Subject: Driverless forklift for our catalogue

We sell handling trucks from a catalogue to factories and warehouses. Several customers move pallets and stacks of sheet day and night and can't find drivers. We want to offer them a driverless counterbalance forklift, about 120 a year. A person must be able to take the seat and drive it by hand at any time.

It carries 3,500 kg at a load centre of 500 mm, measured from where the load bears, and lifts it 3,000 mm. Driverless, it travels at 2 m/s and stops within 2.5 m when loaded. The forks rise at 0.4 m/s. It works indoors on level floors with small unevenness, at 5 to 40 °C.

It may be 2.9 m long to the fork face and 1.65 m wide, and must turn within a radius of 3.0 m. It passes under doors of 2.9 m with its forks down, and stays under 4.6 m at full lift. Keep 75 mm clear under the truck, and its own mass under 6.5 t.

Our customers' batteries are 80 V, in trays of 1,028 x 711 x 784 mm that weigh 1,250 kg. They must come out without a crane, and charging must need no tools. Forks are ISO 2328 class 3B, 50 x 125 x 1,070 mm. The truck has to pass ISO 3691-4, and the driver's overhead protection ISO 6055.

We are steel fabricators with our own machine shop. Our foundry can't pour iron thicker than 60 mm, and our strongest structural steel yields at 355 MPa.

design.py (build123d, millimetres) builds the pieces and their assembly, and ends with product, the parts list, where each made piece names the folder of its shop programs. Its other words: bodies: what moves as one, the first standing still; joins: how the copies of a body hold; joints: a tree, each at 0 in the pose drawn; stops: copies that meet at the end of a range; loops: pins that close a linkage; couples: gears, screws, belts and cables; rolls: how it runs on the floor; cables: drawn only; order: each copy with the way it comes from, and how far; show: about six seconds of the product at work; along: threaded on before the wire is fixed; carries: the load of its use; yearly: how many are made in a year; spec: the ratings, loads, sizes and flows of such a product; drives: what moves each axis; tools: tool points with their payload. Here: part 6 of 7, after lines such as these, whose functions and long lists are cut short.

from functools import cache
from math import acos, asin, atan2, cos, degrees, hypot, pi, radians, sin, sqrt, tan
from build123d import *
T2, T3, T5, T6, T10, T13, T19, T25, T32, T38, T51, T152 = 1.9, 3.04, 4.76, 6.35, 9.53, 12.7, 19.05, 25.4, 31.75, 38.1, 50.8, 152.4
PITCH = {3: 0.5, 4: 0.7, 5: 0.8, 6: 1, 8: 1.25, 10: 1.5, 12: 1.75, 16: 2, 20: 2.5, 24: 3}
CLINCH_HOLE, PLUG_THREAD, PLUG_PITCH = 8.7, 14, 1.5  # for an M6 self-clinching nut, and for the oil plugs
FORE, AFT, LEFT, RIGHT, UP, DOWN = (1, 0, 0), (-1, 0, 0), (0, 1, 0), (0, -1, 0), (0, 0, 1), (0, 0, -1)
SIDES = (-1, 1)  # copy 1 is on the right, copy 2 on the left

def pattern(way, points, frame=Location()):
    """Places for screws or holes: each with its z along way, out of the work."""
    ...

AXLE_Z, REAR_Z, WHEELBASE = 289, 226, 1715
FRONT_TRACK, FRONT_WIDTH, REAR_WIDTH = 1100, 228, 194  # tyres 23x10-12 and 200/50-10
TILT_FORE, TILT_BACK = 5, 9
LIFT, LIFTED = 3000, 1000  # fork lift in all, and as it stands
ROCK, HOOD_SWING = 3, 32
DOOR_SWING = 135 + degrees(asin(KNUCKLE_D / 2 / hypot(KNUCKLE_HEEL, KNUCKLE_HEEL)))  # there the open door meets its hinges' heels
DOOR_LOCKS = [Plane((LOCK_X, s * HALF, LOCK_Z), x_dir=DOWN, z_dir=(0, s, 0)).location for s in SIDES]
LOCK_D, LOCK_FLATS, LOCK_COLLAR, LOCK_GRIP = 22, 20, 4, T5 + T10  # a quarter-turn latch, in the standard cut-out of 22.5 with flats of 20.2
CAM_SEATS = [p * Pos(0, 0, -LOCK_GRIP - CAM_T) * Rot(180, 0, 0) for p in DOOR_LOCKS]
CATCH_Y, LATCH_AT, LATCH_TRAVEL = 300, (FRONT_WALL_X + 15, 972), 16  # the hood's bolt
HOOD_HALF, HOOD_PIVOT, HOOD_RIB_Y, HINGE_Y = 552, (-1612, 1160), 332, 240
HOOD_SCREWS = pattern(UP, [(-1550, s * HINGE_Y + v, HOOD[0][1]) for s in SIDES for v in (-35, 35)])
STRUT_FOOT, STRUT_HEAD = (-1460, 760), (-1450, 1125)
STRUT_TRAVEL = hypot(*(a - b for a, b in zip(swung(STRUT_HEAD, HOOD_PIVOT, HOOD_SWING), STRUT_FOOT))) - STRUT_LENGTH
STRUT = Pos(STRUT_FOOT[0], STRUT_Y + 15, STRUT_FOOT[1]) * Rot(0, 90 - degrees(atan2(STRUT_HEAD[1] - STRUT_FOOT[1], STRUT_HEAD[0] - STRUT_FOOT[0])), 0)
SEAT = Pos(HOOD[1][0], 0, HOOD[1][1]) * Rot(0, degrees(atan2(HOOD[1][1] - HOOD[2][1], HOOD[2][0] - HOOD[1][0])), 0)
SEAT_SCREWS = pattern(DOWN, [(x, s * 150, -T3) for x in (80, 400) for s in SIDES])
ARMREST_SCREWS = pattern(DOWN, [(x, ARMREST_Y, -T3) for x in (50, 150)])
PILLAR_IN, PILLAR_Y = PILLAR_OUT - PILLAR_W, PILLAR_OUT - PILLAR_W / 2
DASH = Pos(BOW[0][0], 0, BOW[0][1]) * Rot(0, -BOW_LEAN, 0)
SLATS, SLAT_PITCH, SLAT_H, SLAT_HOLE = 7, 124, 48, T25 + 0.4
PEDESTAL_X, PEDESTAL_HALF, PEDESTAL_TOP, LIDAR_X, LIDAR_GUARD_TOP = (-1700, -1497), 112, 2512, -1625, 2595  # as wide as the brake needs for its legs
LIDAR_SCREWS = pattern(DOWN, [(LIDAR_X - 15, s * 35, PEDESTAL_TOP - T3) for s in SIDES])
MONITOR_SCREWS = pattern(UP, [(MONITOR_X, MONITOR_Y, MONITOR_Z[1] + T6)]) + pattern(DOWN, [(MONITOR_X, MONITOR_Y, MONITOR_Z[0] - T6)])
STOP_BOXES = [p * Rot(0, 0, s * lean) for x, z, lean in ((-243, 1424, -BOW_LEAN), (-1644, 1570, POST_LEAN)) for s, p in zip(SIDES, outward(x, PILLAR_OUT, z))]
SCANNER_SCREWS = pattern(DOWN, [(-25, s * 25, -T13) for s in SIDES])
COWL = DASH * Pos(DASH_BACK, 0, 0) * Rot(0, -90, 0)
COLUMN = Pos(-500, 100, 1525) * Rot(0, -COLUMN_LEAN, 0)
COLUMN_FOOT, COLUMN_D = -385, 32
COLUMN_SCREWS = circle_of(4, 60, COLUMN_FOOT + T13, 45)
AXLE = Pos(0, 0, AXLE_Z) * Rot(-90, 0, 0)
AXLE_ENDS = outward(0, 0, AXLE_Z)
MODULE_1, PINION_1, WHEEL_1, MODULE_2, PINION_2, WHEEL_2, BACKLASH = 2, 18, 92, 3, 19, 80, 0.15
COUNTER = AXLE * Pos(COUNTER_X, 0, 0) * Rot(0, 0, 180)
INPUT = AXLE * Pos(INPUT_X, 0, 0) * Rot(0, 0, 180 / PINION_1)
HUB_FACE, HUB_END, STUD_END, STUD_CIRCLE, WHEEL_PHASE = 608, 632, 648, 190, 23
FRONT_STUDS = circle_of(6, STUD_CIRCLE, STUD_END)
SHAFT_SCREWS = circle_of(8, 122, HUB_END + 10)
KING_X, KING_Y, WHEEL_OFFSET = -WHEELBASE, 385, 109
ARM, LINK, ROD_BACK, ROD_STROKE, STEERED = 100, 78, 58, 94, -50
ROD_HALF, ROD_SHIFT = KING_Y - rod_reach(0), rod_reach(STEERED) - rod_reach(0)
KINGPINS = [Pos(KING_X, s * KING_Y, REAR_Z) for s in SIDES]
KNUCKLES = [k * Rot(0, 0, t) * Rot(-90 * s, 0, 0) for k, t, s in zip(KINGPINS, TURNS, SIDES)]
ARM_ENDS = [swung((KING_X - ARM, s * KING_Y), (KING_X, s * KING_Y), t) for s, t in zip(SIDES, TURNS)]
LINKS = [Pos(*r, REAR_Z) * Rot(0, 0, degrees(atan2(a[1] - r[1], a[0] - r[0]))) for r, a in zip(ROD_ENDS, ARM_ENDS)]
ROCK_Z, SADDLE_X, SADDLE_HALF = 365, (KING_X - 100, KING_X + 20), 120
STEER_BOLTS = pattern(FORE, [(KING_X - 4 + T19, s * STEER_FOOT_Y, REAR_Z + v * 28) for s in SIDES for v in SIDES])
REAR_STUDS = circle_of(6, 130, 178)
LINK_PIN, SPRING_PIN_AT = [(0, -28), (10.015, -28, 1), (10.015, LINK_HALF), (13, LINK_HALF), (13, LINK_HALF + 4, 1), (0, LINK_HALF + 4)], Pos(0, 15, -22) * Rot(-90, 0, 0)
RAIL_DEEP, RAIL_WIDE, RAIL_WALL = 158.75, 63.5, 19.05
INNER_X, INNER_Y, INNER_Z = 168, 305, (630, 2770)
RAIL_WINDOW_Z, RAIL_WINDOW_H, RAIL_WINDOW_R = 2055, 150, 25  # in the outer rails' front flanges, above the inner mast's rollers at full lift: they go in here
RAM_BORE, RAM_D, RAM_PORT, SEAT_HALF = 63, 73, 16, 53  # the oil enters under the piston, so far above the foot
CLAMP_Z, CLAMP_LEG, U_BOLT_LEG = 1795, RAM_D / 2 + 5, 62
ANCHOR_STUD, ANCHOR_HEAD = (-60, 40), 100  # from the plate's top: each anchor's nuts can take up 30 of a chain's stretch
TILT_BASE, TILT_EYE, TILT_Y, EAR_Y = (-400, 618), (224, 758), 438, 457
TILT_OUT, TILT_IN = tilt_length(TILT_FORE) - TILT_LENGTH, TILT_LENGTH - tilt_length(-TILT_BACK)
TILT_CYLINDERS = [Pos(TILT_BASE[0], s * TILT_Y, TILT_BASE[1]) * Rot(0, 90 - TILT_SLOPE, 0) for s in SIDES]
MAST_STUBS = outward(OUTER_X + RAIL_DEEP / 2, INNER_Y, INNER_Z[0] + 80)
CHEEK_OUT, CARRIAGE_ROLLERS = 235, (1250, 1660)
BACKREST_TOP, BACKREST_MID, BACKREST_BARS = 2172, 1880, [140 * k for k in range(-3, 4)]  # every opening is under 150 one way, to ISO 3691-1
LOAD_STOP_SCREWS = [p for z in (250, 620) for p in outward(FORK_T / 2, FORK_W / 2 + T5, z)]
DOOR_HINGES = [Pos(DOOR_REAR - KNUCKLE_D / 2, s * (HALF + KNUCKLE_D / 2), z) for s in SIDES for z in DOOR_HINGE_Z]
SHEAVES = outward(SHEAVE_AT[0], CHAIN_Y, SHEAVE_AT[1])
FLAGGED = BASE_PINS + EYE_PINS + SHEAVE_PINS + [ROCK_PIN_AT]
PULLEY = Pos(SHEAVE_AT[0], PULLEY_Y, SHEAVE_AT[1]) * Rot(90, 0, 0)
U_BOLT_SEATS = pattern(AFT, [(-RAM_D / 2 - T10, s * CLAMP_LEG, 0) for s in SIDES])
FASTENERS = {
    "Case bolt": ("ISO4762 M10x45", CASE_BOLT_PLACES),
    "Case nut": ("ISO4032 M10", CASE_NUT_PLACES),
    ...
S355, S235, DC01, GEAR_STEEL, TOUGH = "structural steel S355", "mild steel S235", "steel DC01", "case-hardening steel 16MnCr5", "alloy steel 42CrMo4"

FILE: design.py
ORANGE, NAVY, BLACK, BRIGHT, ZINC = "#f4480f paint", "#1b2433 paint", "#131418 paint", "steel", "zinc steel"
ORANGE_ABS, NAVY_ABS, BLACK_PLASTIC, RED, RUBBER = "#f4480f plastic", "#171d2b plastic", "#131418 plastic", "#d0182a plastic", "black rubber"
MADE = [
    (S355, ORANGE, "Belly plate, Rear bulkhead, Battery wall, Battery sill, Battery gate, Gate foot, Inverter shelf, Deck, Weight plate, Fender, Cabinet tray"),
    (S235, ORANGE, "Right skin, Left skin, Right door, Left door, Door tab, Bumper lug, Sensor arm"),
    (DC01, ORANGE, "Cabinet lid"),
    ("cast iron", ORANGE, "Counterweight"),
    (S235, BLACK, "Weight slab, Weight pad, Weight block"),
    (S355, NAVY, "Front bulkhead, Battery keeper, Dash beam, Main rail, Tilt lug, Tail plate, Axle hanger, Top beam, Strut lug, Bow lug, Right bow, Left bow, Bow block, Lower post, Right upper post, Left upper post, Rear cross tube, Front cross tube, Roof slat, Roof rod, Roof gusset"),
    (S355, NAVY, "Right step, Left step, Floor plate, Floor hatch, Lidar guard"),
    (S235, NAVY, "Kick wall, Dash plate, Dash rib, Hood catch, Floor bearer, Floor strap, Kick post, Cowl post, Column bracket, Hood rib, Hood handle, Cabinet bar, Upper monitor arm, Lower monitor arm, Lamp arm, Lidar base, Filter flange"),
    (DC01, NAVY, "Tank shell, Tank end, Suction end, Corner panel, Rain cover, Hood, Monitor shield, Lidar pedestal, Pedestal end"),
    (S235, "#3a3b3e paint", "Side bumper, Rear bumper, Bumper post"),
    (S355, NAVY, "Right outer rail, Left outer rail, Rail rib, Foot tie, Foot beam, Roller pin, Mast hanger, Mast cap, Ram seat, Ram gusset, Barrel clamp, Low strap, High strap, Anchor plate, Top band, Mast gusset, Mast post, Inner ear, Outer ear, Ear bridge"),
    (S355, NAVY, "Inner rail, Carriage stop, Head tie, Head web, Inner tie, Ram bracket, Ram pad, Sheave cheek, Roller stub, Carriage cheek, Carriage bar, Lower bar, Chain bar, Backrest post, Backrest rail, Backrest bar"),
    ("wear steel 450 HB", NAVY, "Rail lip"),
    (S235, NAVY, "Load stop"),
    (S355, BLACK, "Axle tube, Tube flange, Axle flange, Motor plate, Scanner bracket, Beam plate, Beam web, Kingpin boss, Saddle, Pivot tube, Steering link"),
    (TOUGH, BLACK, "Steering arm, Drive flange"),
    ("steel C45", BLACK, "Front hub, Rear hub, Chain sheave"),
    ("ductile iron", BLACK, "Gear case half"),
    (GEAR_STEEL, BRIGHT, "Input shaft, Countershaft, First gear wheel, Crown wheel, Kingpin, Link pin"),
    (TOUGH, "blackened steel", "Half shaft, Knuckle"),
    (TOUGH, ZINC, "Rock pin, Pivot pin, Tow pin"),
    (S235, ZINC, "Pin flag, Top cover post, Step tread, Cover spacer, Kingpin cap"),
    (DC01, ZINC, "Cover bracket, Axle shim"),
    ("ABS", NAVY_ABS, "Right side cover, Left side cover, Right kick cover, Left kick cover, Top cover, Cowl"),
    ("ABS", ORANGE_ABS, "Right cabinet cap, Left cabinet cap"),
    ("PA12", BLACK_PLASTIC, "Column cover"),
    ("rubber EPDM", RUBBER, "Fender trim"),
    ("FR4", "green plastic", "Output board"),
]


def thread(place, d, start, end, pitch=None, male=False):
    """A thread along a place's z."""
    return {"male": male, "d": d, "pitch": pitch or PITCH[d], "from": [*(place * Pos(0, 0, start)).position], "to": [*(place * Pos(0, 0, end)).position]}


def tapped(places, d, under, depth):
    return [thread(p, d, -under, -under - depth) for p in places]


def bought(name, finish, material, **parts):
    """The pieces of one bought unit: grams, or (grams, more words)."""
    entries = {}
    for piece, given in parts.items():
        grams, more = given if isinstance(given, tuple) else (given, {})
        entries[piece.replace("_", " ")] = {"bought": name, "finish": finish, "material": material, "grams": grams, **more}
    return entries


def holding(*threads):
    return {"threads": [t for some in threads for t in some]}


CHROME = {"finish": "chrome"}
PIECES = {name: {"folder": name.lower().replace(" ", "_"), "material": material, "finish": finish} for material, finish, names in MADE for name in names.split(", ")}
PIECES["Front hub"]["threads"] = tapped(FRONT_STUDS, 20, STUD_END - HUB_FACE, 20) + tapped(SHAFT_SCREWS, 10, 10, 24)
PIECES["Rear hub"]["threads"] = tapped(REAR_STUDS, 16, 32, 18)
PIECES |= {name: {"bought": catalogue} for name, (catalogue, _) in FASTENERS.items()}
PIECES["U-bolt"] = {"bought": "U-bolt M10 for a 73 tube", "finish": ZINC, "material": "steel", "grams": 160, "threads": [thread(seat, 10, -10, U_BOLT_LEG - RAM_D / 2 - T10, male=True) for seat in U_BOLT_SEATS]}
PIECES |= {"Sensor magnet": {"bought": "MAGNET 6x3"}, "Board standoff": {"bought": "STANDOFF M3x8"}}
for entry in (
    bought("cylindrical roller bearing NJ 205, 25 x 52 x 15", BRIGHT, "steel", Input_bearing_inner_ring=45, Input_bearing_outer_ring=95),
    bought("cylindrical roller bearing NJ 207, 35 x 72 x 17", BRIGHT, "steel", Counter_bearing_inner_ring=130, Counter_bearing_outer_ring=180),
    bought("ground inner ring LR 25 x 30 x 12.5", BRIGHT, "steel", Seal_sleeve=20),
    bought("shim 82 x 94.5 x 0.5, from a set in steps of 0.05", BRIGHT, "steel", Bearing_shim=7),
    bought("taper roller bearing 32012, 60 x 95 x 23", BRIGHT, "steel", Differential_bearing_cone=390, Differential_bearing_cup=200),
    bought("taper roller bearing 32013, 65 x 100 x 23", BRIGHT, "steel", Front_bearing_cone=420, Front_bearing_cup=210),
    bought("taper roller bearing 32008, 40 x 68 x 19", BRIGHT, "steel", Rear_bearing_cone=180, Rear_bearing_cup=90),
    bought("sealed double-row sheave bearing 35 x 72 x 46", BRIGHT, "steel", Sheave_bearing_inner_ring=350, Sheave_bearing_outer_ring=400),
    bought("sealed kingpin thrust roller bearing 35 x 60 x 12, greased", BRIGHT, "steel", Thrust_bearing_shaft_washer=70, Thrust_bearing_housing_washer=80),
    bought("sealed drawn cup needle bearing HK 3520, 35 x 42 x 20", BRIGHT, "steel", Needle_bearing=41),
    bought("graphite-plugged bronze bush 35 x 42 x 30", "bronze", "bronze", Rock_bush=110),
    bought("flanged, graphite-plugged bronze half shell 110 x 120 x 44", "bronze", "bronze", Pivot_shell=400),
    bought("shaft seal NBR 30 x 42 x 7", RUBBER, "rubber NBR", Input_seal=9),
    bought("sealing plug DIN 908 M14 x 1.5, magnetic", ZINC, "steel", Drain_plug=(20, holding([thread(Location(), PLUG_THREAD, 0, -12, PLUG_PITCH, True)]))),
    bought("breather plug M14 x 1.5", ZINC, "steel", Breather_plug=(30, holding([thread(Location(), PLUG_THREAD, 0, -12, PLUG_PITCH, True)]))),
    bought("spring pin ISO 8752 4 x 30", "blackened steel", "spring steel", Spring_pin=2),
    bought("shaft seal NBR 78 x 100 x 10", RUBBER, "rubber NBR", Front_hub_seal=50),
    bought("shaft seal NBR 50 x 68 x 8", RUBBER, "rubber NBR", Rear_hub_seal=22),
    bought("self-locking slotted nut M64 x 2", ZINC, "steel", Front_lock_nut=(240, holding([thread(Location(), 64, 0, 14, 2)]))),
    bought("self-locking slotted nut M36 x 1.5", ZINC, "steel", Rear_lock_nut=(70, holding([thread(Location(), 36, 0, 9, 1.5)]))),
    bought("hardened steel bush 20 x 23 x 19", BRIGHT, "steel", Arm_bush=15),
    bought("grease nipple DIN 71412 A M6", ZINC, "steel", Grease_nipple=(3, holding([thread(Location(), 6, 0, -5, male=True)]))),
    bought("wide washer ISO 7094 M10", ZINC, "steel", Bearer_washer=19),
    bought("cable clip 6, self-adhesive", BLACK_PLASTIC, "PA6", Cable_clip=2),
    bought("core plug DIN 443 42", "blackened steel", "steel", Shaft_cap=25),
    bought("quarter-turn latch 22 with wing handle and spring detent", BLACK, "zinc", Door_latch_housing=(30, holding([thread(Location(), LOCK_D, -2, 0.1 - LOCK_GRIP, 1.5, True)])), Door_latch_handle=(75, holding(tapped([DOOR_LOCKS[0].inverse() * CAM_SEATS[0]], 6, 0.2, 11.8)))),
    bought("latch nut M22 x 1.5", ZINC, "steel", Door_latch_nut=(10, holding([thread(Location(), LOCK_D, -T5, -T5 - 5, 1.5)]))),
    bought("latch cam 35 x 4, square 8", ZINC, "steel", Door_latch_cam=24),
    bought("spring-loaded locking bolt 12, stroke 16, with rest position", ZINC, "steel", Hood_bolt_housing=330, Hood_bolt=110),
    bought("battery roller track 76 x 1000, 1000 kg", ZINC, "steel", Roller_track=14000),
    bought("parallel key DIN 6885 A 12 x 8 x 36", BRIGHT, "steel", Countershaft_key=26),
    bought("rubber grommet 14 x 6", RUBBER, "rubber EPDM", Pillar_grommet=2),
    bought("rubber grommet 18 x 3", RUBBER, "rubber EPDM", Lead_grommet=2),
    bought("rubber grommet 32 x 6", RUBBER, "rubber EPDM", Post_grommet=5),
    bought("rubber grommet 44 x 3", RUBBER, "rubber EPDM", Loom_grommet=5),
    bought("pressed grease cap 68", BLACK, "steel", Hub_cap=120),
    bought("weld-on hinge knuckle 14 x 26, with a stop", ORANGE, "mild steel S235", Door_knuckle=55),
    bought("headed hinge pin 6 x 53", ZINC, "steel", Door_pin=14),
    bought("combined mast roller 120 x 40, with its bearing", BRIGHT, "steel", Main_roller=2900),
    bought("combined mast roller 95 x 45, with its bearing", BRIGHT, "steel", Top_roller=1450),
    bought("cable pulley 130 x 12 on its hub, bore 35", BLACK_PLASTIC, "PA6", Cable_pulley_hub=(120, {"finish": ZINC, "material": "steel"}), Cable_pulley_wheel=140),
    bought("solid tyre 23x10-12", RUBBER, "rubber NR", Front_tyre=50000),
    bought("solid tyre 200/50-10", RUBBER, "rubber NR", Rear_tyre=25000),
    bought("rim 8.00G-12", BLACK, "steel", Front_rim=15000),
    bought("rim 6.50F-10", BLACK, "steel", Rear_rim=8000),
    bought("hydraulic drum brake 260 x 75", BLACK, "steel", Brake_drum=11500, Brake_back_plate=6500),
    bought("bevel differential gearbox with side gears for 38 splines", BRIGHT, "steel", Differential_case=8200, Side_gear=900),
    bought("AC traction motor 80 V 16.6 kW, 79 N m, hub splined 29 x 0.8", BLACK, "steel", Traction_motor_stator=58000, Traction_motor_rotor=26000),
    bought("spring-applied holding brake 24 V 85 W, 200 N m, hub splined 29 x 0.8, with encoder", BLACK, "steel", Holding_brake_body=18000, Holding_brake_disc=1400),
    bought("lift cylinder 63/45 x 1500, 210 bar, with hose-burst valve in its foot", NAVY, "steel", Lift_cylinder_barrel=(20000, holding([thread(Location(), 20, -18, -46, male=True)])), Lift_cylinder_rod=(23000, CHROME | holding(tapped([Location()], 16, 0, 34)))),
    bought("tilt cylinder 80/40 x 100, 210 bar, eyes with bronze bushes and grease nipples", NAVY, "steel", Tilt_cylinder_barrel=12000, Tilt_cylinder_rod=(5500, CHROME)),
    bought("double-ended steering cylinder 85/60 x 188, 175 bar, eyes with hardened bushes", BLACK, "steel", Steering_cylinder_barrel=(8000, holding(tapped([Pos(ROD_BACK - KING_X, 0, -REAR_Z) * b for b in STEER_BOLTS], 16, T19, 19))), Steering_cylinder_rod=(13300, CHROME)),
    bought("hydraulic pump unit: AC motor 80 V 24 kW, gear pump 28 cm3", BLACK, "steel", Pump_unit=98000),
    bought("valve block for lift, tilt and steering: six proportional coils 24 V 1.2 A on its own current-controlled CAN driver, enable valve 24 V 1.2 A, load-holding valves, relief 200 bar, steering priority 160 bar", ZINC, "steel", Valve_block=19000),
    bought("tank-top return filter 100 l/min, with its O-ring", BLACK, "aluminium", Return_filter=1200),
    bought("weld-on half socket G1 1/2", NAVY, "mild steel S235", Suction_socket=170),
    bought("weld-in filler neck 34 with breather cap", ZINC, "mild steel S235", Tank_breather=350),
    bought("hydrostatic steering unit 125 cm3", BLACK, "steel", Steering_unit=(3600, holding(tapped(COLUMN_SCREWS, 8, T13, 18)))),
    bought("steering column 32 x 400", BLACK, "steel", Column_tube=(1100, holding(tapped(pattern(AFT, [(-COLUMN_D / 2, 0, -220)]), 6, 0, 14))), Column_shaft=280),
    bought("steering wheel 300 with spinner knob", BLACK_PLASTIC, "PP", Steering_wheel=1100),
    bought("locking gas spring 14/28, 1600 N", BLACK, "steel", Gas_spring_tube=480, Gas_spring_rod=(330, CHROME)),
    bought("flanged spacer sleeve 8.4 x 12 x 22", ZINC, "steel", Strut_sleeve=13),
    bought("bolt-on hood hinge 130", BLACK, "steel", Hinge_leaf=700, Hinge_flap=(750, holding(tapped([Pos(0, -HINGE_Y, 0) * b for b in HOOD_SCREWS[2:]], 8, T3, 8)))),
    bought("suspension seat with seat switch", BLACK_PLASTIC, "PVC", Seat=(22000, holding(tapped(SEAT_SCREWS, 8, T3, 18)))),
    bought("armrest with fingertip levers and stop button, CAN, 24 V 3 W", NAVY_ABS, "ABS", Armrest=(7500, holding(tapped(ARMREST_SCREWS, 8, T3, 14))), Armrest_stop_button=(30, {"finish": RED})),
    bought("forged fork ISO 2328 3B, 50 x 125 x 1070, with built-in tip sensor 24 V, range 0.2 m", NAVY, "steel", Fork=(82000, holding(tapped(LOAD_STOP_SCREWS, 8, T5, 20))), Fork_tip_sensor=(6, {"finish": BLACK_PLASTIC, "material": "PA6"})),
    bought("fork lock pin 18", ZINC, "steel", Fork_lock_pin=140),
    bought("leaf chain anchor M20 for BL 644", ZINC, "steel", Chain_anchor=(550, holding([thread(Location(), 20, *ANCHOR_STUD[::-1], male=True)]))),
    bought("lead-acid traction battery 80 V 500 Ah, DIN 43536 A, with charging socket", "#55585c paint", "steel", Battery=1250000),
    bought("battery plug 80 V 640 A, touch-proof", BLACK_PLASTIC, "PA6", Battery_plug=1500),
    bought("fuse 80 V 600 A in its covered holder", BLACK_PLASTIC, "PA6", Main_fuse=250),
    bought("fuse 80 V 15 A in its covered holder", BLACK_PLASTIC, "PA6", Control_fuse=60),
    bought("sealed main contactor 80 V 650 A with terminal cover, coil 24 V 20 W", BLACK_PLASTIC, "PA6", Main_contactor=1900),
    bought("lockable isolator switch 80 V 25 A", RED, "PA6", Battery_isolator=300),
    bought("AC motor inverter 80 V 550 A, CAN, on a finned heat sink, with terminal boots", BLACK_PLASTIC, "aluminium", Inverter=11500),
    bought("fan 120 x 38, 24 V 20 W, 350 m3/h, with finger guard", BLACK_PLASTIC, "PA6", Fan=420),
    bought("horn 24 V 36 W, 105 dB", BLACK, "steel", Horn=300),
    bought("isolated DC converter 80 V to 24 V 600 W", "aluminium", "aluminium", Converter=2100),
    bought("fused junction box for 24 V and CAN, with keyed sockets", BLACK_PLASTIC, "PA6", Junction_box=350),
    bought("floor pedal with Hall sensor 24 V", BLACK_PLASTIC, "PA6", Accelerator_pedal=900),
    bought("floor brake pedal with master cylinder 19 mm, reservoir and switch 24 V", BLACK, "steel", Brake_pedal=2200),
    bought("fanless navigation computer 24 V 60 W", "aluminium", "aluminium", Navigation_computer=2800),
    bought("safety controller 24 V 10 W with relay outputs", "yellow plastic", "ABS", Safety_controller=600),
    bought("Ethernet switch 24 V 5 W", BLACK_PLASTIC, "ABS", Ethernet_switch=400),
    bought("3D lidar, 16 lines, 24 V 10 W", "#2b3f66 plastic", "aluminium", Navigation_lidar=(850, holding(tapped([Pos(-LIDAR_X, 0, -PEDESTAL_TOP) * s for s in LIDAR_SCREWS], 6, T3, 12)))),
    bought("safety laser scanner 275 degrees, 24 V 7 W", BLACK_PLASTIC, "aluminium", Safety_scanner=(1150, holding(tapped(SCANNER_SCREWS, 6, T13, 12)))),
    bought("obstacle sensor with bracket, 24 V 3 W", RED, "ABS", Rear_obstacle_sensor=260),
    bought("absolute angle sensor 24 V, CAN", BLACK_PLASTIC, "PA6", Steering_angle_sensor=60),
    bought("draw-wire encoder 2 m, 24 V, CAN", BLACK, "aluminium", Height_encoder=900),
    bought("inclinometer 24 V, CAN", BLACK_PLASTIC, "PA6", Tilt_sensor=90),
    bought("photoelectric load sensor 24 V, CAN, with inputs for two more sensors", BLACK_PLASTIC, "ABS", Load_sensor=50),
    bought("touch monitor 12 inch, 24 V 20 W", BLACK_PLASTIC, "ABS", Monitor=(2600, holding(tapped(MONITOR_SCREWS, 8, T6, 14)))),
    bought("double-sided foam tape pad 120 x 112 x 1.6", RUBBER, "foam", Screen_tape=4),
    bought("status display 24 V 3 W", "#8d9296 plastic", "PC", Side_screen=160),
    bought("emergency stop box, two contacts 24 V", "#d9dadc plastic", "PC", Stop_box=230, Emergency_stop_button=(40, {"finish": RED})),
    bought("emergency stop box with key switch, two contacts each, 24 V", "#d9dadc plastic", "PC", Key_box=290, Key_box_stop_button=(40, {"finish": RED})),
    bought("LED beacon 24 V 6 W", BLACK_PLASTIC, "PC", Beacon_base=260, Beacon_lens=(120, {"finish": "#ffb400 plastic"})),
    bought("WLAN antenna 5 GHz", "#d9dadc plastic", "ABS", Antenna=90),
    bought("blue LED spot lamp 24 V 8 W", "#1428e6 plastic", "aluminium", Blue_lamp=380),
    bought("LED tail lamp 24 V 4 W", BLACK_PLASTIC, "PC", Tail_lamp=220),
    bought("LED head lamp, right, 24 V 18 W", NAVY_ABS, "PC", Right_head_lamp=600),
    bought("LED head lamp, left, 24 V 18 W", NAVY_ABS, "PC", Left_head_lamp=600),
):
    PIECES |= entry


def named(names, *numbers):
    """Copies by name: named("Kick wall, Fender", 1, 2)."""
    return [f"{name}-{k}" for name in names.split(", ") for k in numbers or (1,)]


def share(names, k=1, parts=1):
    """The k-th of so many equal shares of each fastener's copies."""
    return [f"{name}-{n + 1}" for name in names.split(", ") for count in [len(FASTENERS[name][1]) // parts] for n in range((k - 1) * count, k * count)]


HANDS = [(1, "right", RIGHT, LEFT), (2, "left", LEFT, RIGHT)]  # copy number, name, outward, inward
BODIES = {
    "chassis": [],
    "differential": named("Differential case, Crown wheel") + named("Differential bearing cone", 1, 2) + share("Crown bolt"),
    "countershaft": named("Countershaft, Countershaft key, First gear wheel") + named("Counter bearing inner ring", 1, 2),
    "motor shaft": named("Input shaft, Traction motor rotor, Holding brake disc") + named("Input bearing inner ring, Seal sleeve", 1, 2),
    "steer beam": named("Beam web, Pivot tube, Steering cylinder barrel") + named("Beam plate, Saddle, Rock bush, Thrust bearing housing washer, Steering angle sensor, Kingpin cap", 1, 2) + named("Kingpin boss, Needle bearing", 1, 2, 3, 4) + share("Steer cylinder bolt, Angle sensor screw, Kingpin cap screw"),
    "steering rod": named("Steering cylinder rod"),
    "outer mast": named("Right outer rail, Left outer rail, Foot tie, Foot beam, Low strap, High strap, Anchor plate, Top band, Height encoder, Tilt sensor")
    + named("Rail rib, Mast hanger, Mast cap, Ram seat, Barrel clamp, U-bolt, Mast gusset, Mast post, Inner ear, Outer ear, Ear bridge, Lift cylinder barrel, Ram nut, Roller pin, Top roller, Chain anchor, Anchor nut, Anchor lock nut", 1, 2)
    + named("Pivot shell, Ram gusset", 1, 2, 3, 4) + named("Pivot pin, Pin flag, Flag bolt", 3, 4) + share("Mast cap bolt, Mast sensor screw, Clamp nut"),
    "inner mast": named("Head tie, Head web, Inner tie, Cable pulley hub") + named("Inner rail, Rail lip, Ram bracket, Ram pad, Ram bolt, Lift cylinder rod, Sheave bearing inner ring, Roller stub, Main roller, Carriage stop", 1, 2)
    + named("Sheave cheek", 1, 2, 3, 4) + named("Pivot pin, Pin flag, Flag bolt", 5, 6) + share("Carriage stop bolt, Pulley screw"),
    "cable pulley": named("Cable pulley wheel"),
    "carriage": named("Carriage bar, Lower bar, Chain bar, Load sensor") + named("Carriage cheek, Backrest post, Backrest rail, Fork, Fork tip sensor, Fork lock pin, Load stop", 1, 2) + named("Roller stub, Main roller", 3, 4, 5, 6)
    + named("Chain anchor, Anchor nut, Anchor lock nut", 3, 4) + named("Backrest bar", *range(1, len(BACKREST_BARS) + 1)) + share("Backrest bolt, Load stop screw, Load sensor screw"),
    "hood": named("Hood, Hood handle, Hood catch, Seat, Armrest, Armrest stop button") + named("Hood rib, Hinge flap", 1, 2) + named("Strut sleeve, Strut screw", 2) + named("Lead grommet", 4) + share("Hood screw, Seat bolt"),
    "hood bolt": named("Hood bolt"),
    "gas spring tube": named("Gas spring tube"),
    "gas spring rod": named("Gas spring rod"),
    "hand wheel": named("Steering wheel, Column shaft"),
}
for k, hand, _, _ in HANDS:
    two = (2 * k - 1, 2 * k)
    BODIES |= {
        f"{hand} front wheel": named("Front hub, Brake drum, Front rim, Front tyre, Half shaft, Drive flange, Shaft cap, Side gear, Front hub seal", k) + named("Front bearing cup", *two) + share("Front stud, Front wheel nut, Shaft screw", k, 2),
        f"{hand} knuckle": named("Knuckle, Steering arm, Arm bush, Kingpin, Kingpin screw, Sensor magnet, Thrust bearing shaft washer, Rear lock nut", k) + named("Rear bearing cone", *two),
        f"{hand} link": named("Steering link, Link pin, Spring pin, Grease nipple", *two),
        f"{hand} rear wheel": named("Rear hub, Rear hub seal, Hub cap, Rear rim, Rear tyre", k) + named("Rear bearing cup", *two) + share("Rear stud, Rear wheel nut", k, 2),
        f"{hand} tilt barrel": named("Tilt cylinder barrel", k),
        f"{hand} tilt rod": named("Tilt cylinder rod", k),
        f"{hand} sheave": named("Chain sheave, Sheave bearing outer ring", k),
        f"{hand} door": named(f"{hand.title()} door") + named("Door knuckle", 4 * k - 2, 4 * k) + named("Door pin", *two) + named("Door latch housing, Door latch nut", k),
        f"{hand} latch": named("Door latch handle, Door latch cam, Cam washer, Cam screw", k),
    }


def seams(how, table):
    """Joins from {piece: its partners}. A name without a number stands for its right and its left copy, and "Side" for Right and Left."""
    def copy(name, k):
        if name.startswith("Side ") and name not in PIECES and "-" not in name:
            return f"{('Right', 'Left')[k - 1]}{name[4:]}-1"
        return name if "-" in name else f"{name}-{k}"

    return [[*ends, how] for ends in sorted({(copy(a, k), copy(b, k)) for a, others in table.items() for b in others.split(", ") for k in (1, 2)})]


def listed(names, *numbers):
    return ", ".join(named(names, *numbers))


FLOOR_NUTS, HATCH_NUTS, TRAY_NUTS, LID_NUTS = range(5, 9), range(9, 11), range(11, 31), range(31, 35)
# The welds are MAG fillets; the tube flanges are welded right through. The gear case's faces and the drive flanges are put together with flange sealant; the case takes 1.5 litres of oil.
JOINS = seams("weld", {
    "Belly plate-1": "Main rail, Front bulkhead-1, Rear bulkhead-1, Fender, Side skin, Tank shell-1, Tank end-1, Suction end-1, Battery wall-1, Battery sill-1",
    "Front bulkhead-1": "Main rail, Tilt lug, Side skin, Door tab-2, Kick wall, Side step, Tank shell-1, Tank end-1, Suction end-1, Battery wall-1, Battery sill-1, Battery keeper-3, Battery keeper-4",
    "Rear bulkhead-1": "Deck-1, Tail plate-1, Side skin, Battery wall-1, Battery sill-1, Battery keeper, Strut lug-1",
    "Battery gate-1": "Gate foot",
    "Weight slab-1": "Weight pad-1, Weight block",
    "Gate foot-2": "Door tab-1",
    "Deck-1": "Tail plate-1, Weight plate-1, Side skin",
    "Tail plate-1": "Axle hanger",
    "Weight plate-1": "Top beam-1, Inverter shelf-1, Side skin",
    "Fender": "Main rail, Side skin, Kick wall, Bow lug",
    "Kick wall": "Dash plate-1, Floor strap-1, Floor strap-2, Floor strap-3, Side step, Kick post",
    "Dash plate-1": "Column bracket-1, Cowl post, Dash rib, Dash beam-1",
    "Dash beam-1": "Dash rib",
    "Tank shell-1": "Tank end-1, Suction end-1, Tank breather-1, Filter flange-1", "Suction end-1": "Suction socket-1",
    "Right skin-1": listed("Door knuckle", 1, 3), "Right door-1": listed("Door knuckle", 2, 4),
    "Left skin-1": listed("Door knuckle", 5, 7), "Left door-1": listed("Door knuckle", 6, 8),
    "Side skin": "Bumper lug",
    "Hood-1": "Hood rib, Hood handle-1, Hood catch-1",
    "Rear bumper-1": "Side bumper, Bumper post",
    "Side bow": "Bow block, Side upper post, Rear cross tube-1, Front cross tube-1, Roof gusset",
    "Side upper post": "Lower post, Roof gusset, Cabinet bar-1, Cabinet bar-2",
    "Right bow-1": "Upper monitor arm-1, Lower monitor arm-1",
    "Rear cross tube-1": "Lamp arm-1, " + listed("Roof slat", *range(1, SLATS + 1)),
    "Front cross tube-1": listed("Roof slat", *range(1, SLATS + 1)),
    "Roof rod": listed("Roof slat", *range(1, SLATS + 1)),
    "Lidar base-1": "Rear cross tube-1, Lidar pedestal-1, Pedestal end",
    "Lidar pedestal-1": "Pedestal end, Lidar guard-1",
    "Cabinet tray-1": "Sensor arm",
    "Axle tube": "Tube flange, Axle flange",
    "Beam plate-1": "Beam web-1, " + listed("Kingpin boss", 1, 3),
    "Beam plate-2": "Beam web-1, Saddle, " + listed("Kingpin boss", 2, 4),
    "Pivot tube-1": "Saddle",
    "Knuckle": "Steering arm",
    "Rock pin-1": "Pin flag-7",
    **{f"Pivot pin-{k}": f"Pin flag-{k}" for k in range(1, 7)},
    "Side outer rail": "Rail rib, Roller pin, Foot tie-1, Foot beam-1, High strap-1, Anchor plate-1, Top band-1, Inner ear, Mast gusset",
    "Foot tie-1": "Foot beam-1, Ram seat, Mast hanger, " + listed("Ram gusset", 1, 2, 3, 4),
    "Foot beam-1": "Mast hanger",
    "Ram seat-1": listed("Ram gusset", 1, 3), "Ram seat-2": listed("Ram gusset", 2, 4),
    "Anchor plate-1": "Barrel clamp",
    "High strap-1": "Anchor plate-1, Mast post",
    "Top band-1": "Mast post, Mast gusset",
    "Inner ear": "Low strap-1, Ear bridge",
    "Outer ear": "Ear bridge",
    "Inner rail": "Rail lip, Head tie-1, Inner tie-1, Ram bracket, Ram pad, Roller stub",
    "Head tie-1": "Head web-1, Ram bracket, " + listed("Sheave cheek", 1, 2, 3, 4),
    "Head web-1": "Ram bracket, " + listed("Sheave cheek", 1, 2, 3, 4),
    "Ram pad": "Ram bracket",
    "Carriage cheek": "Chain bar-1, Carriage bar-1, Lower bar-1",
    "Carriage cheek-1": listed("Roller stub", 3, 5), "Carriage cheek-2": listed("Roller stub", 4, 6),
    "Backrest rail": "Backrest post-1, Backrest post-2, " + listed("Backrest bar", *range(1, len(BACKREST_BARS) + 1)),
}) + seams("press", {
    "Gear case half": "Input bearing outer ring, Counter bearing outer ring, Differential bearing cup, Input seal",
    "Gear case half-1": "Case dowel",
    "Input shaft-1": "Input bearing inner ring, Seal sleeve",
    "Countershaft-1": "Counter bearing inner ring, First gear wheel-1",
    "Differential case-1": "Differential bearing cone",
    "Front hub": "Front hub seal", "Front hub-1": listed("Front bearing cup", 1, 2), "Front hub-2": listed("Front bearing cup", 3, 4),
    "Rear hub": "Rear hub seal, Hub cap",  # the thin cap and the seals are sold 0.3 oversize and spring in; they are drawn as fitted
    "Rear hub-1": listed("Rear bearing cup", 1, 2), "Rear hub-2": listed("Rear bearing cup", 3, 4),
    "Front rim": "Front tyre", "Rear rim": "Rear tyre",
    **{f"Kingpin boss-{k}": f"Needle bearing-{k}" for k in (1, 2, 3, 4)},
    **{f"Link pin-{k}": f"Spring pin-{k}" for k in (1, 2, 3, 4)},
    "Pivot tube-1": "Rock bush",
    "Steering arm": "Arm bush", "Drive flange": "Shaft cap",
    **{f"Steering link-{k}": listed("Link pin", *((1, 2) if k < 3 else (3, 4))) for k in (1, 2, 3, 4)},
    **{f"Roller stub-{k}": f"Main roller-{k}" for k in range(1, 7)},  # only a roller's inner ring is fast; its tread turns, but is drawn in one with it
    "Roller pin": "Top roller",
    "Chain sheave": "Sheave bearing outer ring",
    "Cabinet tray-1": "Lead grommet, Loom grommet, " + listed("Board standoff", 1, 2, 3, 4, 5, 6) + ", " + listed("Clinch nut", *TRAY_NUTS),
    "Right step-1": listed("Clinch nut", 1, 2), "Left step-1": listed("Clinch nut", 3, 4), "Floor plate-1": listed("Clinch nut", *FLOOR_NUTS), "Floor hatch-1": listed("Clinch nut", *HATCH_NUTS), "Cabinet lid-1": listed("Clinch nut", *LID_NUTS),
    "Side bow": "Pillar grommet",
    "Lidar pedestal-1": "Lead grommet-3", "Hood-1": "Lead grommet-4",
    "Lower post": "Post grommet", "Right upper post-1": "Post grommet-3, Post grommet-4, Pillar grommet-3", "Left upper post-1": "Post grommet-5, Post grommet-6, Pillar grommet-4",
    "Column tube-1": "Steering unit-1",  # as sold, the tube is screwed to the unit and the shaft is splined into it
    "Column shaft-1": "Steering wheel-1",  # as sold, a serrated taper with a nut under the wheel's cap
}) + seams("glue", {
    "Fender": "Fender trim",
    "Kingpin": "Sensor magnet",
    "Side bow": "Cable clip",
    "Cover spacer-1": "Cover bracket-1", "Cover spacer-2": "Cover bracket-3",
    "Right side cover-1": listed("Cover bracket", 1, 2), "Left side cover-1": listed("Cover bracket", 3, 4),
    "Right cabinet cap-1": listed("Cover bracket", 5, 6), "Left cabinet cap-1": listed("Cover bracket", 7, 8),
    "Screen tape-1": "Right cabinet cap-1, Side screen-1",
}) + seams("rests", {
    "Battery-1": "Roller track",  # shut in by the bulkheads, the wall, the gate and the keepers
    "Tow pin-1": "Counterweight-1",
    "Fork lock pin": "Fork",
    **{f"Door pin-{k}": f"Door knuckle-{2 * k}" for k in (1, 2, 3, 4)},
})


def hinge(name, on_body, moves, at, axis, **more):
    return {"name": name, "type": "hinge", "on": on_body, "moves": moves, "at": [*at], "axis": [*axis], **more}


def slide(name, on_body, moves, at, axis, **more):
    return hinge(name, on_body, moves, at, axis, **more) | {"type": "slide"}


def way_of(place, sign=1):
    return [round(sign * v, 6) for v in place.z_axis.direction]


UNBOLTED = {"hood bolt": LATCH_TRAVEL}
JOINTS = [
    hinge("differential", "chassis", "differential", AXLE.position, LEFT),
    hinge("countershaft", "chassis", "countershaft", COUNTER.position, LEFT),
    hinge("motor shaft", "chassis", "motor shaft", INPUT.position, LEFT),
    hinge("axle rock", "chassis", "steer beam", (KING_X, 0, ROCK_Z), FORE, range=[-ROCK, ROCK], holds_by="load"),
    slide("steering", "steer beam", "steering rod", (KING_X - ROD_BACK, 0, REAR_Z), LEFT, range=[-ROD_STROKE - ROD_SHIFT, ROD_STROKE - ROD_SHIFT]),
    hinge("tilt", "chassis", "outer mast", AXLE.position, LEFT, range=[-TILT_BACK, TILT_FORE]),
    slide("lift", "outer mast", "inner mast", (INNER_X + RAIL_DEEP / 2, 0, MAST_STUBS[0].position.Z), UP, range=[-LIFTED / 2, (LIFT - LIFTED) / 2]),
    slide("carriage", "inner mast", "carriage", (INNER_X + RAIL_DEEP / 2, 0, CARRIAGE_ROLLERS[0]), UP, range=[-LIFTED / 2, (LIFT - LIFTED) / 2]),
    hinge("cable pulley", "inner mast", "cable pulley", PULLEY.position, LEFT),
    slide("hood bolt", "chassis", "hood bolt", (LATCH_AT[0], CATCH_Y, LATCH_AT[1]), LEFT, range=[0, LATCH_TRAVEL], holds_by=named("Hood bolt housing, Hood bolt")),
    hinge("hood", "chassis", "hood", (HOOD_PIVOT[0], 0, HOOD_PIVOT[1]), RIGHT, range=[0, HOOD_SWING], after=UNBOLTED, holds_by=named("Gas spring tube, Gas spring rod")),
    hinge("gas spring foot", "chassis", "gas spring tube", STRUT.position, LEFT),
    slide("gas spring", "gas spring tube", "gas spring rod", STRUT.position, way_of(STRUT), range=[0, STRUT_TRAVEL], after=UNBOLTED),
    hinge("hand wheel", "chassis", "hand wheel", COLUMN.position, way_of(COLUMN), holds_by="hand"),  # it works the steering cylinder by oil, 4.25 turns from lock to lock, so it has no couple
]
LOOPS = [{"between": ["gas spring rod", "hood"], "at": [STRUT_HEAD[0], STRUT.position.Y, STRUT_HEAD[1]], "axis": LEFT}]
COUPLES = [
    # Straight ahead; in a turn the differential lets the wheels differ, and runs at their mean speed
    {"follows": "differential", "drive": "right front wheel", "ratio": 1, "between": named("Differential case, Side gear"), "unit": True},
    {"follows": "left front wheel", "drive": "differential", "ratio": 1, "between": ["Side gear-2", "Differential case-1"], "unit": True},
    {"follows": "countershaft", "drive": "differential", "ratio": -WHEEL_2 / PINION_2, "between": named("Countershaft, Crown wheel")},
    {"follows": "motor shaft", "drive": "countershaft", "ratio": -WHEEL_1 / PINION_1, "between": named("Input shaft, First gear wheel")},
    {"follows": "carriage", "drive": "lift", "ratio": 1, "cable": True},  # by the two leaf chains
]
for k, hand, _, _ in HANDS:
    cylinder = TILT_CYLINDERS[k - 1]
    JOINTS += [
        hinge(f"{hand} front wheel", "chassis", f"{hand} front wheel", (AXLE_ENDS[k - 1] * Pos(0, 0, FRONT_TRACK / 2)).position, LEFT),
        hinge(f"{hand} kingpin", "steer beam", f"{hand} knuckle", KINGPINS[k - 1].position, UP),
        hinge(f"{hand} link", "steering rod", f"{hand} link", LINKS[k - 1].position, UP),
        hinge(f"{hand} rear wheel", f"{hand} knuckle", f"{hand} rear wheel", (KNUCKLES[k - 1] * Pos(0, 0, WHEEL_OFFSET)).position, way_of(KNUCKLES[k - 1], SIDES[k - 1])),
        hinge(f"{hand} tilt base", "chassis", f"{hand} tilt barrel", cylinder.position, LEFT),
        slide(f"{hand} tilt stroke", f"{hand} tilt barrel", f"{hand} tilt rod", cylinder.position, way_of(cylinder), range=[-TILT_IN, TILT_OUT]),
        hinge(f"{hand} sheave", "inner mast", f"{hand} sheave", SHEAVES[k - 1].position, LEFT),
        hinge(f"{hand} door", "chassis", f"{hand} door", DOOR_HINGES[2 * k - 1].position, (DOWN, UP)[k - 1], range=[0, DOOR_SWING], after={f"{hand} latch": 90}, holds_by="hand"),
        hinge(f"{hand} latch", f"{hand} door", f"{hand} latch", DOOR_LOCKS[k - 1].position, LEFT, range=[0, 90], holds_by=named("Door latch housing, Door latch handle", k)),
    ]
    LOOPS += [
        {"between": [f"{hand} link", f"{hand} knuckle"], "at": [*ARM_ENDS[k - 1], REAR_Z], "axis": UP},
        {"between": [f"{hand} tilt rod", "outer mast"], "at": [TILT_EYE[0], cylinder.position.Y, TILT_EYE[1]], "axis": LEFT},
    ]
STOPS = [{"joint": joint, "at": at, "between": named(pair_of)} for joint, at, pair_of in (
    ("axle rock", -ROCK, "Saddle, Tail plate"), ("axle rock", ROCK, "Saddle, Tail plate"),
    ("steering", -ROD_STROKE - ROD_SHIFT, "Steering cylinder rod, Steering cylinder barrel"), ("steering", ROD_STROKE - ROD_SHIFT, "Steering cylinder rod, Steering cylinder barrel"),
    ("tilt", -TILT_BACK, "Tilt cylinder rod, Tilt cylinder barrel"), ("tilt", TILT_FORE, "Tilt cylinder rod, Tilt cylinder barrel"),
    ("lift", -LIFTED / 2, "Lift cylinder rod, Lift cylinder barrel"), ("lift", (LIFT - LIFTED) / 2, "Lift cylinder rod, Lift cylinder barrel"),
    ("hood", HOOD_SWING, "Gas spring rod, Gas spring tube"), ("hood bolt", 0, "Hood bolt, Hood bolt housing"), ("hood bolt", LATCH_TRAVEL, "Hood bolt, Hood bolt housing"),
)] + [{"joint": "hood", "at": 0, "between": ["Hood-1", "Battery keeper-3"]}]
for k, hand, _, _ in HANDS:
    STOPS += [{"joint": f"{hand} latch", "at": at, "between": named("Door latch handle, Door latch housing", k)} for at in (0, 90)]
    STOPS += [{"joint": f"{hand} door", "at": at, "between": [f"{hand.title()} door-1", other]} for at, other in ((0, f"Door tab-{k}"), (DOOR_SWING, f"Door knuckle-{4 * k - 1}"))]


# ---------------------------------------------------------------- order of assembly
def put(what, way=None, travel=0, *more):
    """One step: the copies, the way that they come from and how far; more: further moves outward."""
    step = {"put": what.split(", ") if isinstance(what, str) else what}
    if more:
        return step | {"path": [[v * travel for v in way], *map(list, more)]}
    return step | ({"from": [*way], "travel": travel} if way else {})


def group(name, *steps):
    return {"group": name, "steps": [s for some in steps for s in (some if isinstance(some, list) else [some])]}


def screwed(name, *numbers, singly=False, then=()):
    """Steps that drive a fastener's copies in, each along its own axis; then: the rest of their way, outward."""
    catalogue, places = FASTENERS[name]
    size = [int(v) for v in catalogue.split()[1].lstrip("M").split("x")]
    ways = {}
    for k in numbers or range(1, len(places) + 1):
        ways.setdefault((tuple(way_of(places[k - 1])), singly and k), []).append(f"{name}-{k}")
    return [put(names, way, size[-1] + 2 if len(size) > 1 else 2 * size[0] + 4, *then) for (way, _), names in ways.items()]


def span(k, count):
    return range((k - 1) * count + 1, k * count + 1)


def sided(names, travel, inward=False):
    """The right copies from the right and the left ones from the left; inward: from the middle."""
    return [put(named(names, k), inner if inward else outer, travel) for k, _, outer, inner in HANDS]


def handed(name, travel):
    return [put(f"{hand.title()} {name}-1", outer, travel) for _, hand, outer, _ in HANDS]


def flagged(pin, k):
    return group(f"flagged pin {k}", put(pin), put(f"Pin flag-{k}", way_of(FLAGGED[k - 1]), 15))

def pinned(k, *then):
    """then: the rest of the way out, for pin and bolt."""
    way = way_of(FLAGGED[k - 1])
    return [flagged(f"Pivot pin-{k}", k), put(f"@flagged pin {k}", way, 120, *then), *screwed("Flag bolt", k, then=then and [[30 * v for v in way], *then])]


def bearing(name, k, rings=("cone", "cup")):
    return [f"{name} {part}-{k}" for part in rings]


RINGS = ("inner ring", "outer ring")
DASH_WAY = [round(v, 6) for v in DASH.x_axis.direction]
ORDER = [
    put("Belly plate-1"), put("Front bulkhead-1, Rear bulkhead-1", UP, 700), put("Battery wall-1, Battery sill-1", UP, 900), put(named("Battery keeper", 1, 2, 3, 4), UP, 30),
    put("Tank shell-1", FORE, 150), put("Tank end-1", RIGHT, 30), put("Suction end-1", LEFT, 30), put("Suction socket-1", LEFT, 20), put("Tank breather-1, Filter flange-1", UP, 30),
    put(named("Main rail, Tilt lug", 1, 2), UP, 700), put(named("Fender", 1, 2), UP, 700),
    put("Deck-1", AFT, 60), put("Tail plate-1", AFT, 520), put(named("Axle hanger", 1, 2), DOWN, 160),
    put("Weight plate-1", UP, 60), put("Top beam-1", UP, 40), put("Strut lug-1, Inverter shelf-1", AFT, 60),
    put(named("Kick wall", 1, 2), UP, 400), put("Dash plate-1", DASH_WAY, 300), put(named("Dash rib", 1, 2), DASH_WAY, 60), put("Dash beam-1", DASH_WAY, 60), put(named("Floor strap", 1, 2, 3), UP, 70),
    put(named("Cowl post", 1, 2) + named("Column bracket"), way_of(COWL), 60), put(named("Bow lug", 1, 2), UP, 60), *sided("Kick post", 40),
    *[group(f"{hand} step", put(f"{hand.title()} step-1"), screwed("Clinch nut", *span(k, 2))) for k, hand, _, _ in HANDS],
    *[put(f"@{hand} step", out, 170) for _, hand, out, _ in HANDS], *handed("skin", 80), *sided("Bumper lug", 30), put("Door tab-2", LEFT, 40),
    put(named("Door knuckle", 1, 3), RIGHT, 20), put(named("Door knuckle", 5, 7), LEFT, 20),
    put(named("Fender trim", 1, 2), (-0.5, 0, 0.87), 12),
    # Drive axle. Its bearings are separable: the inner rings and cones are pressed onto the shafts, and the outer rings and cups into the case halves, on the bench; the rest slides together.
    group("input shaft", put("Input shaft-1"), sided("Input bearing inner ring", 125), sided("Seal sleeve", 110)),
    group("countershaft", put("Countershaft-1"), put("Countershaft key-1", AFT, 12), put("First gear wheel-1", RIGHT, 75), sided("Counter bearing inner ring", 25)),
    group("differential", put("Differential case-1, Side gear-1, Side gear-2"), put("Crown wheel-1", RIGHT, 155), screwed("Crown bolt"), sided("Differential bearing cone", 30)),
    *[group(
        f"{hand} case", put(f"Gear case half-{k}"), put(named("Input bearing outer ring, Counter bearing outer ring, Differential bearing cup", k), inward, 110), put([f"Input seal-{k}", plug], out, 25),
    ) for (k, hand, out, inward), plug in zip(HANDS, named("Breather plug, Drain plug"))],
    *[group(f"{hand} axle tube", put(f"Axle tube-{k}"), put(f"Tube flange-{k}", out, 530), put(f"Axle flange-{k}", out, 260)) for k, hand, out, _ in HANDS],
    group(
        "drive axle", put("@right case"), put(named("Case dowel", 1, 2), LEFT, 20),
        put("@input shaft", LEFT, 170), *[put(f"@{shaft}", LEFT, 20, (2.5, 0, 0), (0, 280, 0)) for shaft in ("countershaft", "differential")],  # each wheel passes the bearing ring before it a little off centre
        put("@left case", LEFT, 200), put("Scanner bracket-1", FORE, 60), screwed("Case bolt", singly=True), screwed("Case nut", singly=True),
        sided("Bearing shim", 20), [put(f"@{hand} axle tube", out, 30) for _, hand, out, _ in HANDS], screwed("Tube bolt", singly=True),
        sided("Motor plate", 95), screwed("Motor plate screw"), put("Traction motor stator-1, Traction motor rotor-1", RIGHT, 36), put("Holding brake body-1, Holding brake disc-1", LEFT, 95), screwed("Motor screw"),
    ),
    put("@drive axle", FORE, 520), put(named("Axle shim", 1, 2), FORE, 200), *sided("Brake back plate", 260), *screwed("Axle bolt"),
]
for k, hand, out, inward in HANDS:
    ORDER += [
        group(f"{hand} front hub", put(f"Front hub-{k}"), put(bearing("Front bearing", 2 * k - 1), inward, 45), put(f"Front hub seal-{k}", inward, 20), screwed("Front stud", *span(k, 6))),
        put(f"@{hand} front hub", out, 190), put(bearing("Front bearing", 2 * k), out, 80), put(f"Front lock nut-{k}", out, 55),
        put(f"Half shaft-{k}", out, 660), put(f"Drive flange-{k}", out, 30), *screwed("Shaft screw", *span(k, 8)), put(f"Shaft cap-{k}", out, 12), put(f"Brake drum-{k}", out, 240),
        group(f"{hand} front wheel", put(f"Front rim-{k}"), put(f"Front tyre-{k}", inward, 240)),
        put(f"@{hand} front wheel", out, 240), *screwed("Front wheel nut", *span(k, 6)),
    ]
# Steer axle
SPINDLE_WAYS = [way_of(knuckle) for knuckle in KNUCKLES]
LINKAGE, REAR_WHEELS = [put("Steering cylinder barrel-1, Steering cylinder rod-1")], []
for k, hand, out, _ in HANDS:
    outward_way, inward_way = SPINDLE_WAYS[k - 1], way_of(KNUCKLES[k - 1], -1)
    ORDER += [
        group(f"{hand} knuckle", put(f"Knuckle-{k}"), put(f"Steering arm-{k}", [-v for v in KNUCKLES[k - 1].x_axis.direction], 30), put(f"Arm bush-{k}", UP, 25)),
        group(f"{hand} link", put(f"Steering link-{2 * k}"), put(named("Link pin", *span(k, 2)), UP, 55), put(named("Grease nipple", *span(k, 2)), UP, 8)),
        group(f"{hand} kingpin", put(f"Kingpin-{k}"), put(f"Sensor magnet-{k}", UP, 10)),
        group(f"{hand} rear hub", put(f"Rear hub-{k}"), put(bearing("Rear bearing", 2 * k - 1), inward_way, 35), put(f"Rear hub seal-{k}", inward_way, 15), screwed("Rear stud", *span(k, 6))),
        group(f"{hand} rear wheel", put(f"Rear rim-{k}"), put(f"Rear tyre-{k}", inward_way, 200)),
    ]
    LINKAGE += [put(f"@{hand} link", UP, 80), put(f"@{hand} knuckle", DOWN, 100), put(f"Steering link-{2 * k - 1}", DOWN, 40), put(named("Spring pin", *span(k, 2)), way_of(LINKS[k - 1] * SPRING_PIN_AT), 32)]
    REAR_WHEELS += [
        put(bearing("Thrust bearing", k, ("shaft washer", "housing washer")), out, 80), put(f"@{hand} kingpin", UP, 180), *screwed("Kingpin screw", k),
        put(f"Steering angle sensor-{k}", UP, 15), *screwed("Angle sensor screw", *span(k, 2)),
        put(f"@{hand} rear hub", outward_way, 120), put(bearing("Rear bearing", 2 * k), outward_way, 60), put(f"Rear lock nut-{k}", outward_way, 40), put(f"Hub cap-{k}", outward_way, 35),
        put(f"@{hand} rear wheel", outward_way, 180), *screwed("Rear wheel nut", *span(k, 6)),
    ]
ORDER += [
    group("steering linkage", LINKAGE),
    group(
        "steer axle", put("Beam plate-1"), put("Beam web-1", UP, 30), put("Beam plate-2", UP, 30), put(named("Kingpin boss", 1, 3), DOWN, 45), put(named("Kingpin boss", 2, 4), UP, 45),
        put(named("Saddle", 1, 2), UP, 30), put("Pivot tube-1", AFT, 160), put("Rock bush-1", AFT, 35), put("Rock bush-2", FORE, 35),
        put(named("Needle bearing", 1, 3), DOWN, 40), put(named("Needle bearing", 2, 4), UP, 40), put(named("Kingpin cap", 1, 2), DOWN, 10), screwed("Kingpin cap screw"),
        put("@steering linkage", AFT, 300), screwed("Steer cylinder bolt"), REAR_WHEELS,
    ),
    put("@steer axle", DOWN, 480), flagged("Rock pin-1", 7), put("@flagged pin 7", FORE, 215, (0, 0, -320)), *screwed("Flag bolt", 7, then=[(60, 0, 0), (0, 0, -420)]),
    # Electrics, hydraulics and counterweight
    put("Pump unit-1", UP, 358, (80, 0, 0), (0, 0, 400)), *screwed("Pump bolt", singly=True, then=[(0, 0, 350)]),
    put("Main contactor-1, Main fuse-1, Control fuse-1, Battery plug-1, Converter-1, Junction box-1, Junction box-2, Horn-1", FORE, 120), *screwed("Switchgear screw", then=[(130, 0, 0)]), *screwed("Junction screw", singly=True), *screwed("Horn screw", singly=True, then=[(60, 0, 0), (0, 0, 450)]),
    put(named("Fan", 1, 2), AFT, 40), *screwed("Fan screw"),
    group("filling", put("Weight slab-1"), put(named("Weight pad") + named("Weight block", 1, 2), UP, 30)), group("counterweight", put("Counterweight-1"), put("@filling", UP, 530), screwed("Slab bolt")),
    put("@counterweight", AFT, 450), *screwed("Counterweight washer", then=[(100, 0, 0)]), *screwed("Counterweight bolt", then=[(100, 0, 0)]),
    put(named("Inverter", 1, 2), UP, 400), *screwed("Inverter screw"), put("Tow pin-1", UP, 232, (-100, 0, 0)), *sided("Corner panel", 60), *screwed("Corner screw"),
    *screwed("Top cover stud"), put(named("Top cover post", 1, 2), UP, 20), put("Top cover-1", UP, 130), *screwed("Cover washer", 5, 6), *screwed("Cover face screw", 5, 6),
    put("Drain plug-2", DOWN, 20), put("Return filter-1", UP, 560), *screwed("Filter screw"), put("Valve block-1", UP, 450), *screwed("Valve bolt", singly=True, then=[(75, 0, 0), (0, 0, 65), (-67, 0, 0), (0, 0, 385)]),
    *[put(named("Tilt cylinder barrel, Tilt cylinder rod", k), way_of(TILT_CYLINDERS[0]), 600) for k in (1, 2)], *[step for k in (1, 2) for step in pinned(k, (45, 0, 0), (0, 0, 400))],
    # Cockpit, roller tracks and hood
    put("Floor bearer-1", UP, 100), *sided("Bearer washer", 160), *screwed("Bearer bolt"), group("floor", put("Floor plate-1"), screwed("Clinch nut", *FLOOR_NUTS)), put("@floor", UP, 10, (-190, 0, 0), (0, 0, 110), (0, 1100, 0)),
    group("hatch", put("Floor hatch-1"), screwed("Clinch nut", *HATCH_NUTS), put("Battery isolator-1", UP, 20), screwed("Pedal screw", 5, 6)), put("@hatch", UP, 400), *screwed("Floor screw"),
    put("Steering unit-1", way_of(COLUMN, -1), 5, COLUMN.x_axis.direction * -200), *screwed("Column screw"), put("Cowl-1", way_of(COWL), 200), *screwed("Cover washer", 3, 4), *screwed("Cover face screw", 3, 4),
    put("Accelerator pedal-1, Brake pedal-1", UP, 3, (-150, 0, 0)), *screwed("Pedal screw", 1, 2, 3, 4),
    put("Column tube-1, Column shaft-1", way_of(COLUMN), 160), put("Column cover-1", way_of(COLUMN), 360), *screwed("Cover washer", 7), *screwed("Column cover screw"), put("Steering wheel-1", way_of(COLUMN), 50),
    *handed("kick cover", 160), *sided("Step tread", 90), *screwed("Tread screw"), *screwed("Cover washer", 1, 2), *screwed("Cover face screw", 1, 2),
    put(named("Roller track", 1, 2), UP, 1000), *screwed("Track screw"), put("Rain cover-1", UP, 40), *[put(named("Hinge leaf, Hinge flap", k), UP, 60) for k in (1, 2)], *screwed("Hinge bolt"),
    group("hood", put("Hood-1"), put(named("Hood rib", 1, 2), DOWN, 400), put("Hood catch-1", FORE, 30), put("Hood handle-1, Lead grommet-4", way_of(SEAT), 20), put("Seat-1, Armrest-1, Armrest stop button-1", way_of(SEAT), 60), screwed("Seat bolt")),
    put("@hood", UP, 900), *screwed("Hood screw"), put("Gas spring tube-1, Gas spring rod-1", LEFT, 320), put(named("Strut sleeve", 1, 2), LEFT, 25), *screwed("Strut screw"),
    put("Hood bolt housing-1, Hood bolt-1", LEFT, 30), *screwed("Hood bolt screw"),
    # Mast
    *[group(f"chain anchor {k}", put(f"Chain anchor-{k}"), put(f"Anchor lock nut-{k}", DOWN, 75)) for k in (1, 2, 3, 4)],
    group(
        "outer mast", put("Foot tie-1"), put("Right outer rail-1, Left outer rail-1", FORE, 40), sided("Roller pin", 40, inward=True), put("Foot beam-1", AFT, 130),
        put(named("Mast hanger, Ram seat", 1, 2), AFT, 150), put(named("Ram gusset", 1, 2, 3, 4), AFT, 40),
        put("Anchor plate-1", AFT, 60), put("High strap-1", AFT, 320), put(named("Barrel clamp", 1, 2), DOWN, 30), put("Top band-1", AFT, 260), put(named("Mast post", 1, 2), AFT, 30),
        sided("Mast gusset, Inner ear, Rail rib", 40), put("Low strap-1", AFT, 60), sided("Ear bridge", 30), sided("Outer ear", 30),
    ),
    group(
        "carriage", put("Chain bar-1"), sided("Carriage cheek", 30), put("Carriage bar-1, Lower bar-1", FORE, 30),
        put(named("Roller stub", 3, 5), RIGHT, 30), put(named("Roller stub", 4, 6), LEFT, 30), put(named("Main roller", 3, 5), RIGHT, 40), put(named("Main roller", 4, 6), LEFT, 40),
        put("@chain anchor 3, @chain anchor 4", UP, 70), screwed("Anchor nut", 3, 4), put("Load sensor-1", UP, 30), screwed("Load sensor screw"),
    ),
    *[group(f"{hand} sheave", put(f"Chain sheave-{k}"), put(bearing("Sheave bearing", k, RINGS), out, 50)) for k, hand, out, _ in HANDS],
    *[flagged(f"Pivot pin-{k}", k) for k in (5, 6)],
    group(
        "inner mast", put("Head tie-1"), put(named("Inner rail", 1, 2), FORE, 80), put("Inner tie-1", AFT, 30), sided("Rail lip, Roller stub", 50),
        put(named("Ram bracket", 1, 2), AFT, 110), put("Head web-1", AFT, 40), put(named("Sheave cheek", 1, 2, 3, 4), DOWN, 160), put(named("Ram pad", 1, 2), DOWN, 30), sided("Main roller", 40),
        put("@right sheave, @left sheave", DOWN, 120), [put(f"@flagged pin {k}", way_of(FLAGGED[k - 1]), 105) for k in (5, 6)], screwed("Flag bolt", 5, 6),
        put("Cable pulley hub-1, Cable pulley wheel-1", RIGHT, 20, (0, 0, -200)), screwed("Pulley screw"),
        put("@carriage", DOWN, 1120), put(named("Carriage stop", 1, 2), DOWN, 45), screwed("Carriage stop bolt"),
    ),
    group(
        "mast", put("@outer mast"), put("@chain anchor 1, @chain anchor 2", UP, 70), screwed("Anchor nut", 1, 2), put("Height encoder-1", UP, 40), put("Tilt sensor-1", RIGHT, 30), screwed("Mast sensor screw"),
        put(named("U-bolt", 1, 2), DOWN, 45), [put(named("Lift cylinder barrel, Lift cylinder rod", k), UP, 2130) for k in (1, 2)], screwed("Ram nut"), screwed("Clamp nut"),
        sided("Top roller", 40, inward=True), put("@inner mast", UP, RAIL_WINDOW_Z - MAST_STUBS[0].position.Z, (300, 0, 0)), screwed("Ram bolt"),
    ),
    put(named("Pivot shell", 3, 4), UP, 70), put("@mast", UP, 70, (450, 0, 0)), put(named("Pivot shell", 1, 2), DOWN, 70), put(named("Mast cap", 1, 2), DOWN, 100), *screwed("Mast cap bolt"), *pinned(3), *pinned(4),
    *[group(f"{hand} fork", put(named("Fork, Fork tip sensor", k)), put(f"Load stop-{k}", FORE, 60), screwed("Load stop screw", *span(k, 4))) for k, hand, _, _ in HANDS],
    *[put(f"@{hand} fork", out, 310) for _, hand, out, _ in HANDS], put(named("Fork lock pin", 1, 2), UP, 60),
    group("backrest", put("Backrest rail-1"), put(named("Backrest bar", *range(1, len(BACKREST_BARS) + 1)), UP, 30), put("Backrest rail-2", UP, 30), sided("Backrest post", 30)),
    put("@backrest", UP, 600), *screwed("Backrest bolt"), put("Safety scanner-3", FORE, 120), *screwed("Front scanner screw"),
    # Guard, with what it carries
    group("roof grid", put(named("Roof rod", 1, 2)), [put(f"Roof slat-{k}", LEFT, 2 * PILLAR_IN - (k - 1) * SLAT_PITCH) for k in range(1, SLATS + 1)]),
    group("lidar pedestal", put("Lidar base-1"), put("Lidar pedestal-1", UP, 30), put("Pedestal end-1", AFT, 30), put("Pedestal end-2", FORE, 30), put("Lidar guard-1", UP, 30), put("Lead grommet-3", UP, 15)),
    group(
        "guard", put("Right bow-1"), put("Rear cross tube-1, Front cross tube-1, Upper monitor arm-1, Lower monitor arm-1", LEFT, 30), put("Left bow-1", LEFT, 30), put(named("Bow block", 1, 2), way_of(DASH, -1), 70),
        put("Right upper post-1, Left upper post-1", DOWN, 30), put(named("Lower post", 1, 2), DOWN, 30), put(named("Roof gusset", 1, 2), (1, 0, -1), 30), put(named("Cabinet bar", 1, 2) + named("Lamp arm"), AFT, 40),
        put("@roof grid", UP, 260), put("@lidar pedestal", UP, 30), screwed("Roof bolt"), screwed("Gusset bolt"),
        put(named("Post grommet", 1, 2), FORE, 15), put(named("Post grommet", 3, 4) + named("Pillar grommet", 1, 3), LEFT, 15), put(named("Post grommet", 5, 6) + named("Pillar grommet", 2, 4), RIGHT, 15),
        put("Navigation lidar-1", AFT, 120), screwed("Lidar screw", then=[(0, 0, -300)]),
    ),
    put("@guard", UP, 1300), *screwed("Post bolt", singly=True), *screwed("Bow bolt"), put(named("Dash washer", 1, 2), DASH_WAY, 60), *screwed("Dash bolt"),
    put("Monitor-1", AFT, 100), *screwed("Monitor screw"), put("Monitor shield-1", RIGHT, 20), *screwed("Shield screw"),
    *sided("Blue lamp, Cable clip", 20), put("Blue lamp-3, Tail lamp-1, Tail lamp-2", AFT, 30), *handed("head lamp", 110), *screwed("Lamp screw"),
    put("Key box-1, Key box stop button-1", RIGHT, 20), *[put(named("Stop box, Emergency stop button", k), way_of(STOP_BOXES[k]), 20) for k in (1, 2, 3)], *screwed("Stop box screw"),
    group("right cap", put("Right cabinet cap-1"), put(named("Cover bracket", 5, 6), LEFT, 50), put("Screen tape-1", RIGHT, 20), put("Side screen-1", RIGHT, 20)),
    group("left cap", put("Left cabinet cap-1"), put(named("Cover bracket", 7, 8), RIGHT, 50)),
